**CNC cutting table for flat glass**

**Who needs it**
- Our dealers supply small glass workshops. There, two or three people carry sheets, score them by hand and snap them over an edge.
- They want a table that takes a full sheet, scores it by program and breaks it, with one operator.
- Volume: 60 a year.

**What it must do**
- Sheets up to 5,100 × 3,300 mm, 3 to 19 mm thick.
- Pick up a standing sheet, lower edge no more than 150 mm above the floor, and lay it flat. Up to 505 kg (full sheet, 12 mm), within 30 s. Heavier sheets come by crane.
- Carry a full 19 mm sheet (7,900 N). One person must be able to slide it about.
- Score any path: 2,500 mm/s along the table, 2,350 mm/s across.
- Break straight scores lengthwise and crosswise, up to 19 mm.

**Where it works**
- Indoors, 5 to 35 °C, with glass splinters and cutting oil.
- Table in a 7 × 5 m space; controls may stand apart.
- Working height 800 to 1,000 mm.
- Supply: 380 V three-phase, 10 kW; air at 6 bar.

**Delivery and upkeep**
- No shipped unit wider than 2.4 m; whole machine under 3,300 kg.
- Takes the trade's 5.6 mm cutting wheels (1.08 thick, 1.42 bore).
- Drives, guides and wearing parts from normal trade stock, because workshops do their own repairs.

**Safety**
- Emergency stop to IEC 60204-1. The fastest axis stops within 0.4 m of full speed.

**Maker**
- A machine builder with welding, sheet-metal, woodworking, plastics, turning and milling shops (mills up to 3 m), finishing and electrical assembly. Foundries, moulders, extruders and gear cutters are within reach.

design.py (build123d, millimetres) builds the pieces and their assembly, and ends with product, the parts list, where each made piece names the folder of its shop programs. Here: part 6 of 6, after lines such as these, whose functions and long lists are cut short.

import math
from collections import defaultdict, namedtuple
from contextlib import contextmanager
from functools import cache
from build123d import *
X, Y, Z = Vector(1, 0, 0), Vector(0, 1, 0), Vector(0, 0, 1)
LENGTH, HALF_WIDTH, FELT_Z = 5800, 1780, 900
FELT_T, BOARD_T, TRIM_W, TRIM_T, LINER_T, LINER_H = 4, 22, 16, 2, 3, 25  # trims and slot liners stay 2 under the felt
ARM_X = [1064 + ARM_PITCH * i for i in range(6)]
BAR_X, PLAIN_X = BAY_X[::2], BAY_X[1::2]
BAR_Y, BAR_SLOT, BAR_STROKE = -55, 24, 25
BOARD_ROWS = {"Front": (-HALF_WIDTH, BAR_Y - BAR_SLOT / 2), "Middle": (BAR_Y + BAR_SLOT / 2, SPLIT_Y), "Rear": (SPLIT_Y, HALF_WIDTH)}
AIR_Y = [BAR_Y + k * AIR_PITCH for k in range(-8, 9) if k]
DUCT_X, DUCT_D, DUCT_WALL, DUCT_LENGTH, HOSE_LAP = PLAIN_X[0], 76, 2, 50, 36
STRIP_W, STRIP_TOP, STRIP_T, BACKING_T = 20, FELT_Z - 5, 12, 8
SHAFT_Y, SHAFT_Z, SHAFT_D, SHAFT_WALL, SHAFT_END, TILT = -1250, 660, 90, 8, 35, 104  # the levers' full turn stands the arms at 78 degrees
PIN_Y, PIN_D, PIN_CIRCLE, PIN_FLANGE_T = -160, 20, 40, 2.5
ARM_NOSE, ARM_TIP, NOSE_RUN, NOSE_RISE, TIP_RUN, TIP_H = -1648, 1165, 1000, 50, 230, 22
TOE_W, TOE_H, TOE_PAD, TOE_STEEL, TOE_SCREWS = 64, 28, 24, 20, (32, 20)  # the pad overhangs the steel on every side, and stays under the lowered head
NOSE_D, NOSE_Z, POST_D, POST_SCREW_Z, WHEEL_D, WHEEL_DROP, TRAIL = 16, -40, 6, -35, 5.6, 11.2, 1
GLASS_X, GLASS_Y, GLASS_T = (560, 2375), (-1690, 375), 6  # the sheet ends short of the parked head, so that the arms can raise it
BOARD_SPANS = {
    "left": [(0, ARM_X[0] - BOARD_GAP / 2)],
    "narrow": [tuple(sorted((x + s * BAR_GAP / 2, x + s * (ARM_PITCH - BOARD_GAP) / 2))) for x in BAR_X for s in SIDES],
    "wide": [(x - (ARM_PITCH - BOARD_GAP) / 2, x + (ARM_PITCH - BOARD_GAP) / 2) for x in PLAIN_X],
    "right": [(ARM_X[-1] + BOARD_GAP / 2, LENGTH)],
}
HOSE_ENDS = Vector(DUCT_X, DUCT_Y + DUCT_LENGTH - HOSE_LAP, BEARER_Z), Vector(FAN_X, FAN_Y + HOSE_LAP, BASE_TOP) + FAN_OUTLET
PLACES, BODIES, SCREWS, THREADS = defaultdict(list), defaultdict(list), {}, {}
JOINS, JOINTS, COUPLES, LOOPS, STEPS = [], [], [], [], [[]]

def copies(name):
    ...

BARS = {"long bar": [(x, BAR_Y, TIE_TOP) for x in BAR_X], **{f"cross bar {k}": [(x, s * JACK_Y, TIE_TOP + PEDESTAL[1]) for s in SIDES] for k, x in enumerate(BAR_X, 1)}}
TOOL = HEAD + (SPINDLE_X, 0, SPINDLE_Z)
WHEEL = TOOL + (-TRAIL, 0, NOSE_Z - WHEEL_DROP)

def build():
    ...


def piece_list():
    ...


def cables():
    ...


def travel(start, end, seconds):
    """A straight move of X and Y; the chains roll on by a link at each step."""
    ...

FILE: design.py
def show():
    """The arms stand the sheet up and lay it down, the head scores it over two bars, and these snap it."""
    on_glass = FELT_Z + GLASS_T + WHEEL_D / 2 - WHEEL.Z + 0.25
    scores = [(90, [(BAR_X[0], y) for y in GLASS_Y]), (180, [(x, BAR_Y) for x in GLASS_X[::-1]])]
    moves, at = [{"move": {"tilt": TILT}, "seconds": 1.3}, {"move": {"tilt": 0}, "seconds": 1.3}], (0, 0)
    for heading, line in scores:
        start, end = [(x - TOOL.X, y - TOOL.Y) for x, y in line]
        moves += [*travel(at, start, 0.6), {"move": {"C": heading, "lift": on_glass}, "seconds": 0.25}, *travel(start, end, 1.1), {"move": {"lift": 0}, "seconds": 0.2}]
        at = end
    moves += travel(at, (0, 0), 0.8)
    for bar in ("cross bar 1", "long bar"):
        moves += [{"move": {bar: BAR_STROKE, "glass": BAR_STROKE + STRIP_TOP - FELT_Z, "C": 0}, "seconds": 0.3}, {"move": {bar: 0, "glass": 0}, "seconds": 0.2}]
    return moves


if __name__ == "__main__":
    build()
    assembly = Compound(children=[
        *copies("Outer base beam"),  # Outer base beam
        *copies("Front base end"),  # Front base end
        *copies("Front shelf tube"),  # Front shelf tube
        *copies("Inner base beam"),  # Inner base beam
        *copies("Base cap"),  # Base cap
        *copies("Foot plate"),  # Foot plate
        *copies("Outer leg"),  # Outer leg
        *copies("Inner leg"),  # Inner leg
        *copies("Peg leg"),  # Peg leg
        *copies("Front tie"),  # Front tie
        *copies("Front end tie"),  # Front end tie
        *copies("Pedestal"),  # Pedestal
        *copies("Stub"),  # Stub
        *copies("Front bearer"),  # Front bearer
        *copies("Edge cap"),  # Edge cap
        *copies("Front side beam"),  # Front side beam
        *copies("Side beam end"),  # Side beam end
        *copies("Switch dog"),  # Switch dog
        *copies("Tray bracket"),  # Tray bracket
        *copies("Bearing pad"),  # Bearing pad
        *copies("Anchor beam"),  # Anchor beam
        *copies("Anchor lug"),  # Anchor lug
        *copies("Lock washer"),  # Lock washer
        *copies("Earth lug"),  # Earth lug
        *copies("Cap screw M6x10"),  # Cap screw M6x10
        *copies("Levelling foot"),  # Levelling foot
        *copies("Foot nut"),  # Foot nut
        *copies("Rear base end"),  # Rear base end
        *copies("Rear shelf tube"),  # Rear shelf tube
        *copies("Rear tie"),  # Rear tie
        *copies("Rear end tie"),  # Rear end tie
        *copies("Rear stub"),  # Rear stub
        *copies("Rear bearer"),  # Rear bearer
        *copies("Rear side beam"),  # Rear side beam
        *copies("Air box"),  # Air box
        *copies("Air box lid"),  # Air box lid
        *copies("Duct"),  # Duct
        *copies("Stub dowel"),  # Stub dowel
        *copies("Cap screw M12x80"),  # Cap screw M12x80
        *copies("Frame nut"),  # Frame nut
        *copies("Seat bed"),  # Seat bed
        *copies("Seat"),  # Seat
        *copies("Sunk screw M5x20"),  # Sunk screw M5x20
        *copies("Air hose"),  # Air hose
        *copies("Hose clip"),  # Hose clip
        *copies("Long M8 rivet nut"),  # Long M8 rivet nut
        *copies("Fan"),  # Fan
        *copies("Cap screw M8x25"),  # Cap screw M8x25
        *copies("Power pack"),  # Power pack
        *copies("Valve island"),  # Valve island
        *copies("Terminal box"),  # Terminal box
        *copies("M6 rivet nut"),  # M6 rivet nut
        *copies("Bar cylinder"),  # Bar cylinder
        *copies("Bar piston"),  # Bar piston
        *copies("Cap screw M6x25"),  # Cap screw M6x25
        *copies("Long carrier"),  # Long carrier
        *copies("Bar post"),  # Bar post
        *copies("Cap screw M8x16"),  # Cap screw M8x16
        *copies("Plummer base"),  # Plummer base
        *copies("Tilt shaft"),  # Tilt shaft
        *copies("Journal"),  # Journal
        *copies("Lever"),  # Lever
        *copies("Crank"),  # Crank
        *copies("Shaft cap"),  # Shaft cap
        *copies("Lever bush"),  # Lever bush
        *copies("Plummer cap"),  # Plummer cap
        *copies("Set screw M8x20"),  # Set screw M8x20
        *copies("Cap screw M12x110"),  # Cap screw M12x110
        *copies("Ram barrel"),  # Ram barrel
        *copies("Ram rod"),  # Ram rod
        *copies("Ram pin"),  # Ram pin
        *copies("Pin washer"),  # Pin washer
        *copies("Pin shim"),  # Pin shim
        *copies("Pin clip"),  # Pin clip
        *copies("Arm spine"),  # Arm spine
        *copies("Arm foot"),  # Arm foot
        *copies("Arm tail"),  # Arm tail
        *copies("Arm nose"),  # Arm nose
        *copies("Arm sole"),  # Arm sole
        *copies("Keeper stirrup"),  # Keeper stirrup
        *copies("Keeper"),  # Keeper
        *copies("Keeper pin"),  # Keeper pin
        *copies("Foot pad"),  # Foot pad
        *copies("Sunk screw M5x40"),  # Sunk screw M5x40
        *copies("Arm facing"),  # Arm facing
        *copies("Arm pin"),  # Arm pin
        *copies("Sunk screw M3x6"),  # Sunk screw M3x6
        *copies("Long M6 rivet nut"),  # Long M6 rivet nut
        *copies("Cap screw M6x30"),  # Cap screw M6x30
        *copies("Cross carrier"),  # Cross carrier
        *copies("M8 rivet nut"),  # M8 rivet nut
        *copies("M5 rivet nut"),  # M5 rivet nut
        *copies("Left edge tube"),  # Left edge tube
        *copies("Front joist"),  # Front joist
        *copies("Front air joist"),  # Front air joist
        *copies("Joist cap"),  # Joist cap
        *copies("Joist lug"),  # Joist lug
        *copies("Front end tube"),  # Front end tube
        *copies("Guide lug"),  # Guide lug
        *copies("Middle edge tube"),  # Middle edge tube
        *copies("Right edge tube"),  # Right edge tube
        *copies("Rear edge tube"),  # Rear edge tube
        *copies("Rear joist"),  # Rear joist
        *copies("Rear air joist"),  # Rear air joist
        *copies("Rear end tube"),  # Rear end tube
        *copies("Slot end"),  # Slot end
        *copies("Cap screw M8x20"),  # Cap screw M8x20
        *copies("Cap screw M8x30"),  # Cap screw M8x30
        *copies("Guide roller"),  # Guide roller
        *copies("Guide pin"),  # Guide pin
        *copies("Front left board"),  # Front left board
        *copies("Middle left board"),  # Middle left board
        *copies("Rear left board"),  # Rear left board
        *copies("Front narrow board"),  # Front narrow board
        *copies("Middle narrow board"),  # Middle narrow board
        *copies("Rear narrow board"),  # Rear narrow board
        *copies("Front wide board"),  # Front wide board
        *copies("Middle wide board"),  # Middle wide board
        *copies("Rear wide board"),  # Rear wide board
        *copies("Front right board"),  # Front right board
        *copies("Middle right board"),  # Middle right board
        *copies("Rear right board"),  # Rear right board
        *copies("Tapping screw"),  # Tapping screw
        *copies("Slot filler"),  # Slot filler
        *copies("Rear trim"),  # Rear trim
        *copies("Left trim"),  # Left trim
        *copies("Middle trim"),  # Middle trim
        *copies("Right trim"),  # Right trim
        *copies("Front end trim"),  # Front end trim
        *copies("Rear end trim"),  # Rear end trim
        *copies("Front liner"),  # Front liner
        *copies("Middle liner"),  # Middle liner
        *copies("Rear liner"),  # Rear liner
        *copies("End liner"),  # End liner
        *copies("Front left felt"),  # Front left felt
        *copies("Rear left felt"),  # Rear left felt
        *copies("Front slit felt"),  # Front slit felt
        *copies("Rear slit felt"),  # Rear slit felt
        *copies("Front plain felt"),  # Front plain felt
        *copies("Rear plain felt"),  # Rear plain felt
        *copies("Front right felt"),  # Front right felt
        *copies("Rear right felt"),  # Rear right felt
        *copies("Front cross strip"),  # Front cross strip
        *copies("Rear cross strip"),  # Rear cross strip
        *copies("Sunk screw M5x70"),  # Sunk screw M5x70
        *copies("Strip washer"),  # Strip washer
        *copies("Strip backing"),  # Strip backing
        *copies("Long strip"),  # Long strip
        *copies("End strip"),  # End strip
        *copies("Sunk screw M5x30"),  # Sunk screw M5x30
        *copies("Edge roller axle"),  # Edge roller axle
        *copies("Edge roller"),  # Edge roller
        *copies("Left roller bracket"),  # Left roller bracket
        *copies("Button screw M8x16"),  # Button screw M8x16
        *copies("Right roller bracket"),  # Right roller bracket
        *copies("Cap screw M6x20"),  # Cap screw M6x20
        *copies("Side skirt"),  # Side skirt
        *copies("Middle peg skirt"),  # Middle peg skirt
        *copies("Side peg skirt"),  # Side peg skirt
        *copies("Button screw M6x20"),  # Button screw M6x20
        *copies("Middle skirt"),  # Middle skirt
        *copies("End skirt"),  # End skirt
        *copies("Middle end skirt"),  # Middle end skirt
        *copies("Service skirt"),  # Service skirt
        *copies("Peg flange"),  # Peg flange
        *copies("Peg collar"),  # Peg collar
        *copies("Support roller"),  # Support roller
        *copies("Peg"),  # Peg
        *copies("Sunk screw M10x40"),  # Sunk screw M10x40
        *copies("Long tray"),  # Long tray
        *copies("Short tray"),  # Short tray
        *copies("Cap screw M6x16"),  # Cap screw M6x16
        *copies("Pedal"),  # Pedal
        *copies("X rail"),  # X rail
        *copies("X block"),  # X block
        *copies("X rack"),  # X rack
        *copies("Buffer plate"),  # Buffer plate
        *copies("X buffer"),  # X buffer

        *copies("Cap screw M10x35"),  # Cap screw M10x35
        *copies("End plate"),  # End plate
        *copies("Pad gusset"),  # Pad gusset
        *copies("Beam pad"),  # Beam pad
        *copies("Housing lug"),  # Housing lug
        *copies("Striker"),  # Striker
        *copies("X switch"),  # X switch
        *copies("Switch nut"),  # Switch nut
        *copies("Motor plate"),  # Motor plate
        *copies("Wide washer"),  # Wide washer
        *copies("X reducer"),  # X reducer
        *copies("X reducer carrier"),  # X reducer carrier
        *copies("X reducer sun"),  # X reducer sun
        *copies("X pinion"),  # X pinion
        *copies("Pinion washer"),  # Pinion washer
        *copies("X servo"),  # X servo
        *copies("X rotor"),  # X rotor
        *copies("Cap screw M6x18"),  # Cap screw M6x18
        *copies("Tow bracket"),  # Tow bracket
        *copies("Tow nut"),  # Tow nut
        *copies("X chain end"),  # X chain end
        *copies("X chain link"),  # X chain link
        *copies("Cap screw M5x60"),  # Cap screw M5x60
        *copies("Chain nut"),  # Chain nut
        *copies("Beam"),  # Beam
        *copies("Grommet"),  # Grommet
        *copies("Long M5 rivet nut"),  # Long M5 rivet nut
        *copies("Beam dowel"),  # Beam dowel
        *copies("Y block"),  # Y block
        *copies("Y rail"),  # Y rail
        *copies("Cap screw M4x20"),  # Cap screw M4x20
        *copies("Y rack"),  # Y rack
        *copies("Cap screw M8x10"),  # Cap screw M8x10
        *copies("Y stop"),  # Y stop
        *copies("Y buffer"),  # Y buffer
        *copies("Cap screw M8x40"),  # Cap screw M8x40
        *copies("Motor web"),  # Motor web
        *copies("Saddle"),  # Saddle
        *copies("Cap screw M5x25"),  # Cap screw M5x25
        *copies("Y reducer"),  # Y reducer
        *copies("Y reducer carrier"),  # Y reducer carrier
        *copies("Y reducer sun"),  # Y reducer sun
        *copies("Y pinion"),  # Y pinion
        *copies("Y servo"),  # Y servo
        *copies("Y rotor"),  # Y rotor
        *copies("Cap screw M5x20"),  # Cap screw M5x20
        *copies("Cap screw M4x16"),  # Cap screw M4x16
        *copies("Head plate"),  # Head plate
        *copies("Bumper"),  # Bumper
        *copies("Sunk screw M6x25"),  # Sunk screw M6x25
        *copies("Cylinder shelf"),  # Cylinder shelf
        *copies("Y switch"),  # Y switch
        *copies("Sunk screw M4x16"),  # Sunk screw M4x16
        *copies("Sunk screw M5x25"),  # Sunk screw M5x25
        *copies("Lift rail"),  # Lift rail
        *copies("Lift block"),  # Lift block
        *copies("Spindle housing"),  # Spindle housing
        *copies("Spindle"),  # Spindle
        *copies("Bearing inner"),  # Bearing inner
        *copies("Bearing outer"),  # Bearing outer
        *copies("Inner spacer"),  # Inner spacer
        *copies("Outer spacer"),  # Outer spacer
        *copies("Spindle nut"),  # Spindle nut
        *copies("Tool plate"),  # Tool plate
        *copies("C servo"),  # C servo
        *copies("C rotor"),  # C rotor
        *copies("Motor pulley"),  # Motor pulley
        *copies("Set screw M3x5"),  # Set screw M3x5
        *copies("Cap screw M4x18"),  # Cap screw M4x18
        *copies("Motor nut"),  # Motor nut
        *copies("Spindle pulley"),  # Spindle pulley
        *copies("Belt"),  # Belt
        *copies("Belt guard"),  # Belt guard
        *copies("Sunk screw M3x30"),  # Sunk screw M3x30
        *copies("Oil swivel"),  # Oil swivel
        *copies("Pillar post"),  # Pillar post
        *copies("Cutting wheel"),  # Cutting wheel
        *copies("Wheel axle"),  # Wheel axle
        *copies("Axle leaf"),  # Axle leaf
        *copies("Cap screw M2x4"),  # Cap screw M2x4
        *copies("Cap screw M4x30"),  # Cap screw M4x30
        *copies("Lift cylinder"),  # Lift cylinder
        *copies("Lift piston"),  # Lift piston
        *copies("Potentiometer"),  # Potentiometer
        *copies("Potentiometer rod"),  # Potentiometer rod
        *copies("Cap screw M3x25"),  # Cap screw M3x25
        *copies("Edge sensor"),  # Edge sensor
        *copies("Deck"),  # Deck
        *copies("Oil tank"),  # Oil tank
        *copies("Pressure valve"),  # Pressure valve
        *copies("Oil valve"),  # Oil valve
        *copies("Cap screw M4x12"),  # Cap screw M4x12
        *copies("Standoff"),  # Standoff
        *copies("Head board"),  # Head board
        *copies("Cap screw M3x6"),  # Cap screw M3x6
        *copies("Apron"),  # Apron
        *copies("Button screw M4x12"),  # Button screw M4x12
        *copies("Front panel"),  # Front panel
        *copies("Hood stop"),  # Hood stop
        *copies("Lamp"),  # Lamp
        *copies("Button screw M4x10"),  # Button screw M4x10
        *copies("Button screw M3x6"),  # Button screw M3x6
        *copies("Beam cap"),  # Beam cap
        *copies("Button screw M5x12"),  # Button screw M5x12
        *copies("Front housing top"),  # Front housing top
        *copies("Front housing bottom"),  # Front housing bottom
        *copies("Housing face"),  # Housing face
        *copies("Rear panel"),  # Rear panel
        *copies("Rear housing top"),  # Rear housing top
        *copies("Rear housing bottom"),  # Rear housing bottom
        *copies("Y chain end"),  # Y chain end
        *copies("Y chain link"),  # Y chain link
        *copies("Cap screw M5x45"),  # Cap screw M5x45
        *copies("Cap screw M5x35"),  # Cap screw M5x35
        *copies("Hinge strip"),  # Hinge strip
        *copies("Fixed leaf"),  # Fixed leaf
        *copies("Moving leaf"),  # Moving leaf
        *copies("Rear cheek"),  # Rear cheek
        *copies("Hood band"),  # Hood band
        *copies("Visor"),  # Visor
        *copies("Front cheek"),  # Front cheek
        *copies("Visor rib"),  # Visor rib
        *copies("Visor rung"),  # Visor rung
        *copies("Console floor"),  # Console floor
        *copies("Console mullion"),  # Console mullion
        *copies("Console lintel"),  # Console lintel
        *copies("Left console side"),  # Left console side
        *copies("Console foot"),  # Console foot
        *copies("Right console side"),  # Right console side
        *copies("Console back"),  # Console back
        *copies("Mounting plate"),  # Mounting plate
        *copies("Earth boss"),  # Earth boss
        *copies("Console roof"),  # Console roof
        *copies("Desk grommet"),  # Desk grommet
        *copies("Desk top"),  # Desk top
        *copies("Desk face"),  # Desk face
        *copies("Desk bearer"),  # Desk bearer
        *copies("Hold button"),  # Hold button
        *copies("Ring nut"),  # Ring nut
        *copies("Servo drive"),  # Servo drive
        *copies("Swivel drive"),  # Swivel drive
        *copies("Controller"),  # Controller
        *copies("Power supply"),  # Power supply
        *copies("Switchgear"),  # Switchgear
        *copies("Terminal rail"),  # Terminal rail
        *copies("Cap screw M4x8"),  # Cap screw M4x8
        *copies("Mains inlet"),  # Mains inlet
        *copies("Filter fan"),  # Filter fan
        *copies("Isolator handle"),  # Isolator handle
        *copies("Isolator"),  # Isolator
        *copies("Cable gland"),  # Cable gland
        *copies("Gland nut"),  # Gland nut
        *copies("Pivot bush"),  # Pivot bush
        *copies("Left door"),  # Left door
        *copies("Latch body"),  # Latch body
        *copies("Latch handle"),  # Latch handle
        *copies("Button screw M6x25"),  # Button screw M6x25
        *copies("Latch cam"),  # Latch cam
        *copies("Button screw M6x12"),  # Button screw M6x12
        *copies("Right door"),  # Right door
        *copies("Button panel"),  # Button panel
        *copies("Touch panel"),  # Touch panel
        *copies("Selector"),  # Selector
        *copies("White button"),  # White button
        *copies("Green button"),  # Green button
        *copies("Red button"),  # Red button
        *copies("Emergency stop"),  # Emergency stop
        *copies("Button screw M5x16"),  # Button screw M5x16
        *copies("Monitor post"),  # Monitor post
        *copies("Monitor"),  # Monitor
        *copies("Monitor screen"),  # Monitor screen
        *copies("Pendant back"),  # Pendant back
        *copies("Pendant front"),  # Pendant front
        *copies("Pendant aerial"),  # Pendant aerial
        *copies("Pot magnet"),  # Pot magnet
        *copies("Keyboard"),  # Keyboard
        *copies("Mouse mat"),  # Mouse mat
        *copies("Mouse"),  # Mouse
        *copies("Hooded plug"),  # Hooded plug
        *copies("Mains plug"),  # Mains plug
        *copies("Cable ramp"),  # Cable ramp
        *copies("Glass sheet"),  # Glass sheet
    ])
    product = {
        "name": "CNC glass cutting table with six loading arms",
        "yearly": 60,
        "pieces": piece_list(),
        "bodies": BODIES,
        "joins": JOINS,
        "joints": JOINTS,
        "loops": LOOPS,
        "couples": COUPLES,
        "drives": [
            {"joint": "X", "by": ["X servo-1", "X rotor-1"], "rated": 1020, "peak": 2700, "speed": 2500},
            {"joint": "Y", "by": ["Y servo-1", "Y rotor-1"], "rated": 300, "peak": 900, "speed": 2350},  # 2.39 N m x 8 on 60 mm
            {"joint": "lift", "by": ["Lift cylinder-1", "Lift piston-1"], "rated": 230, "peak": 230, "speed": 175},  # down: 6 bar less the spring; up, only the spring's 50 N lift the slide
            {"joint": "C", "by": ["C servo-1", "C rotor-1"], "rated": 0.6, "peak": 1.8, "speed": 3600},
            {"joint": "tilt", "by": ["Ram barrel-1", "Ram rod-1"], "rated": 7900, "peak": 9800, "speed": 5, "brake": True},  # both rams at 80 and 100 bar on their shortest lever, 131 mm (12600 with the arms flat); the brake is their counterbalance valves
            *[{"joint": bar, "by": [BODIES[bar][0].replace("piston", "cylinder"), BODIES[bar][0]], "rated": 2600 * len(jacks), "peak": 2900 * len(jacks), "speed": 50} for bar, jacks in BARS.items()],
        ],
        "tools": [{"on": "Pillar post-1", "at": WHEEL - Z * WHEEL_D / 2, "payload_kg": 0.1}]
        + [{"on": f"Arm spine-{k}", "at": (x, PIN_Y + ARM_NOSE + TOE_PAD + 3300 / 2, FELT_Z), "payload_kg": 505 / len(ARM_X)} for k, x in enumerate(ARM_X, 1)],  # the loader takes 505 kg, a full sheet of 12 mm; heavier ones are laid on by crane
        "carries": [{"on": [f"{row} {kind} board-{k + 1}" for row in BOARD_ROWS for kind, spans in BOARD_SPANS.items() for k in range(len(spans))], "newtons": 7900}],  # a full sheet of 19 mm
        # Supply: 380 V 3~ N PE by a 5G4 lead to the console's inlet, isolator and 25 A breaker; two trunks, for power and for signals, plug into the terminal box.
        # Rail          source                                       feeds
        # 380 V 10 A    motor breakers, contactors K3 and K4         fan and power pack, 2.2 kW 4.9 A each: a 4G1.5 cable each
        # 220 V 3 x 9 A a phase and neutral each, contactors K1, K2  the four servo drives; ahead of K1, the 24 V supply
        # 24 V  15 A    power supply, fused                          controller, monitor, touch panel, filter fan, valves, switches, pedal; head board through its own 1 A fuse
        # Console: emergency stop to the safety relay, 4 x 0.5; selector, buttons and feed hold to controller inputs; keyboard, mouse and pendant by radio
        # Air 6 bar     filter and regulator on the valve island     nine bar cylinders (8 mm tube), pressure valve (6 mm tube)
        # Front and rear X servo, 6.9 A, 17 A peak: a 1 kW drive each, geared together; 4G1.5 + encoder pair, X chain (rear: on through the beam)
        # Y servo, 4.4 A, 13 A peak: 750 W drive; 4G1 + encoder pair, both chains.  C servo, 0.9 A, 2.8 A peak: 100 W drive; 4G0.5 + pair, both chains
        # Four X switches: safety inputs, 3 x 0.25 each, X chain. The leading one meets its dog 350 before the buffer and trips the stop below
        # if the bridge isn't braking; the other gives home; where the leading one leaves the dog again is the limit.
        # The Y switch meets an inner dog 120 before either buffer and trips the same stop if the head isn't braking; the outer dogs give home and the far limit.
        # The head's lamp lies across the oil valve's coil: 2 x 0.25 from its plug
        # Edge sensor, Y home switch, potentiometer, pressure valve, oil valve: plugs on the head board; 8 x 0.34 trunk to the controller, both chains
        # Tilt valve (two coils, 1.2 A), bar valves, ram end switches, pedal: controller outputs and inputs, a cable each from the terminal box
        # Earth: a wire from the terminal box to each base half and, in the X chain, to the bridge; each motor has its own core as well
        # Arms and bars move only while their control is held and the bridge is home; the bridge moves only with the rams at their end switch.
        # Stop, category 1 (IEC 60204-1): the console's two-channel button, or the site's light barrier, trips a timed safety relay. At once it drops K3, K4
        # and all valves, and the drives brake at peak torque into their resistors: the 200 kg bridge stands after 0.27 m and 0.22 s from 2500 mm/s,
        # the head after 0.07 m. After 0.5 s the relay's delayed contacts switch the torque off (STO) and drop K1 and K2.
        # Without mains, or on a fault of either X drive, the dynamic brakes of all drives short their motors' windings, so that nothing coasts.
        # The spring lifts the tool, the bars sink, and the counterbalance valves hold the arms.
        "cables": cables(),
        "beside": ["Pedal-1", "Mains plug-1", "Cable ramp-1", *[f"Console foot-{k + 1}" for k in range(4)]],
        # Each rail, rack and seat is clamped in place as the jig for the holes under it, and stays with that piece.
        "tolerances": {"together": [["Beam", "Beam pad"], ["Stub", "Rear stub"]]},  # the dowel holes are reamed through both, once the bridge is square and the base halves are level and bolted
        "order": STEPS[0],
        "show": show(),
        "spec": {
            "grams": 2600000,
            "volts": 380,
            "watts": 10000,
            "flows": [{"of": "air", "bar": 0.03, "in": HOSE_ENDS[1], "out": (DUCT_X, AIR_Y[-1], FELT_Z - FELT_T - 2), "bore": 2.5}],
        },
    }
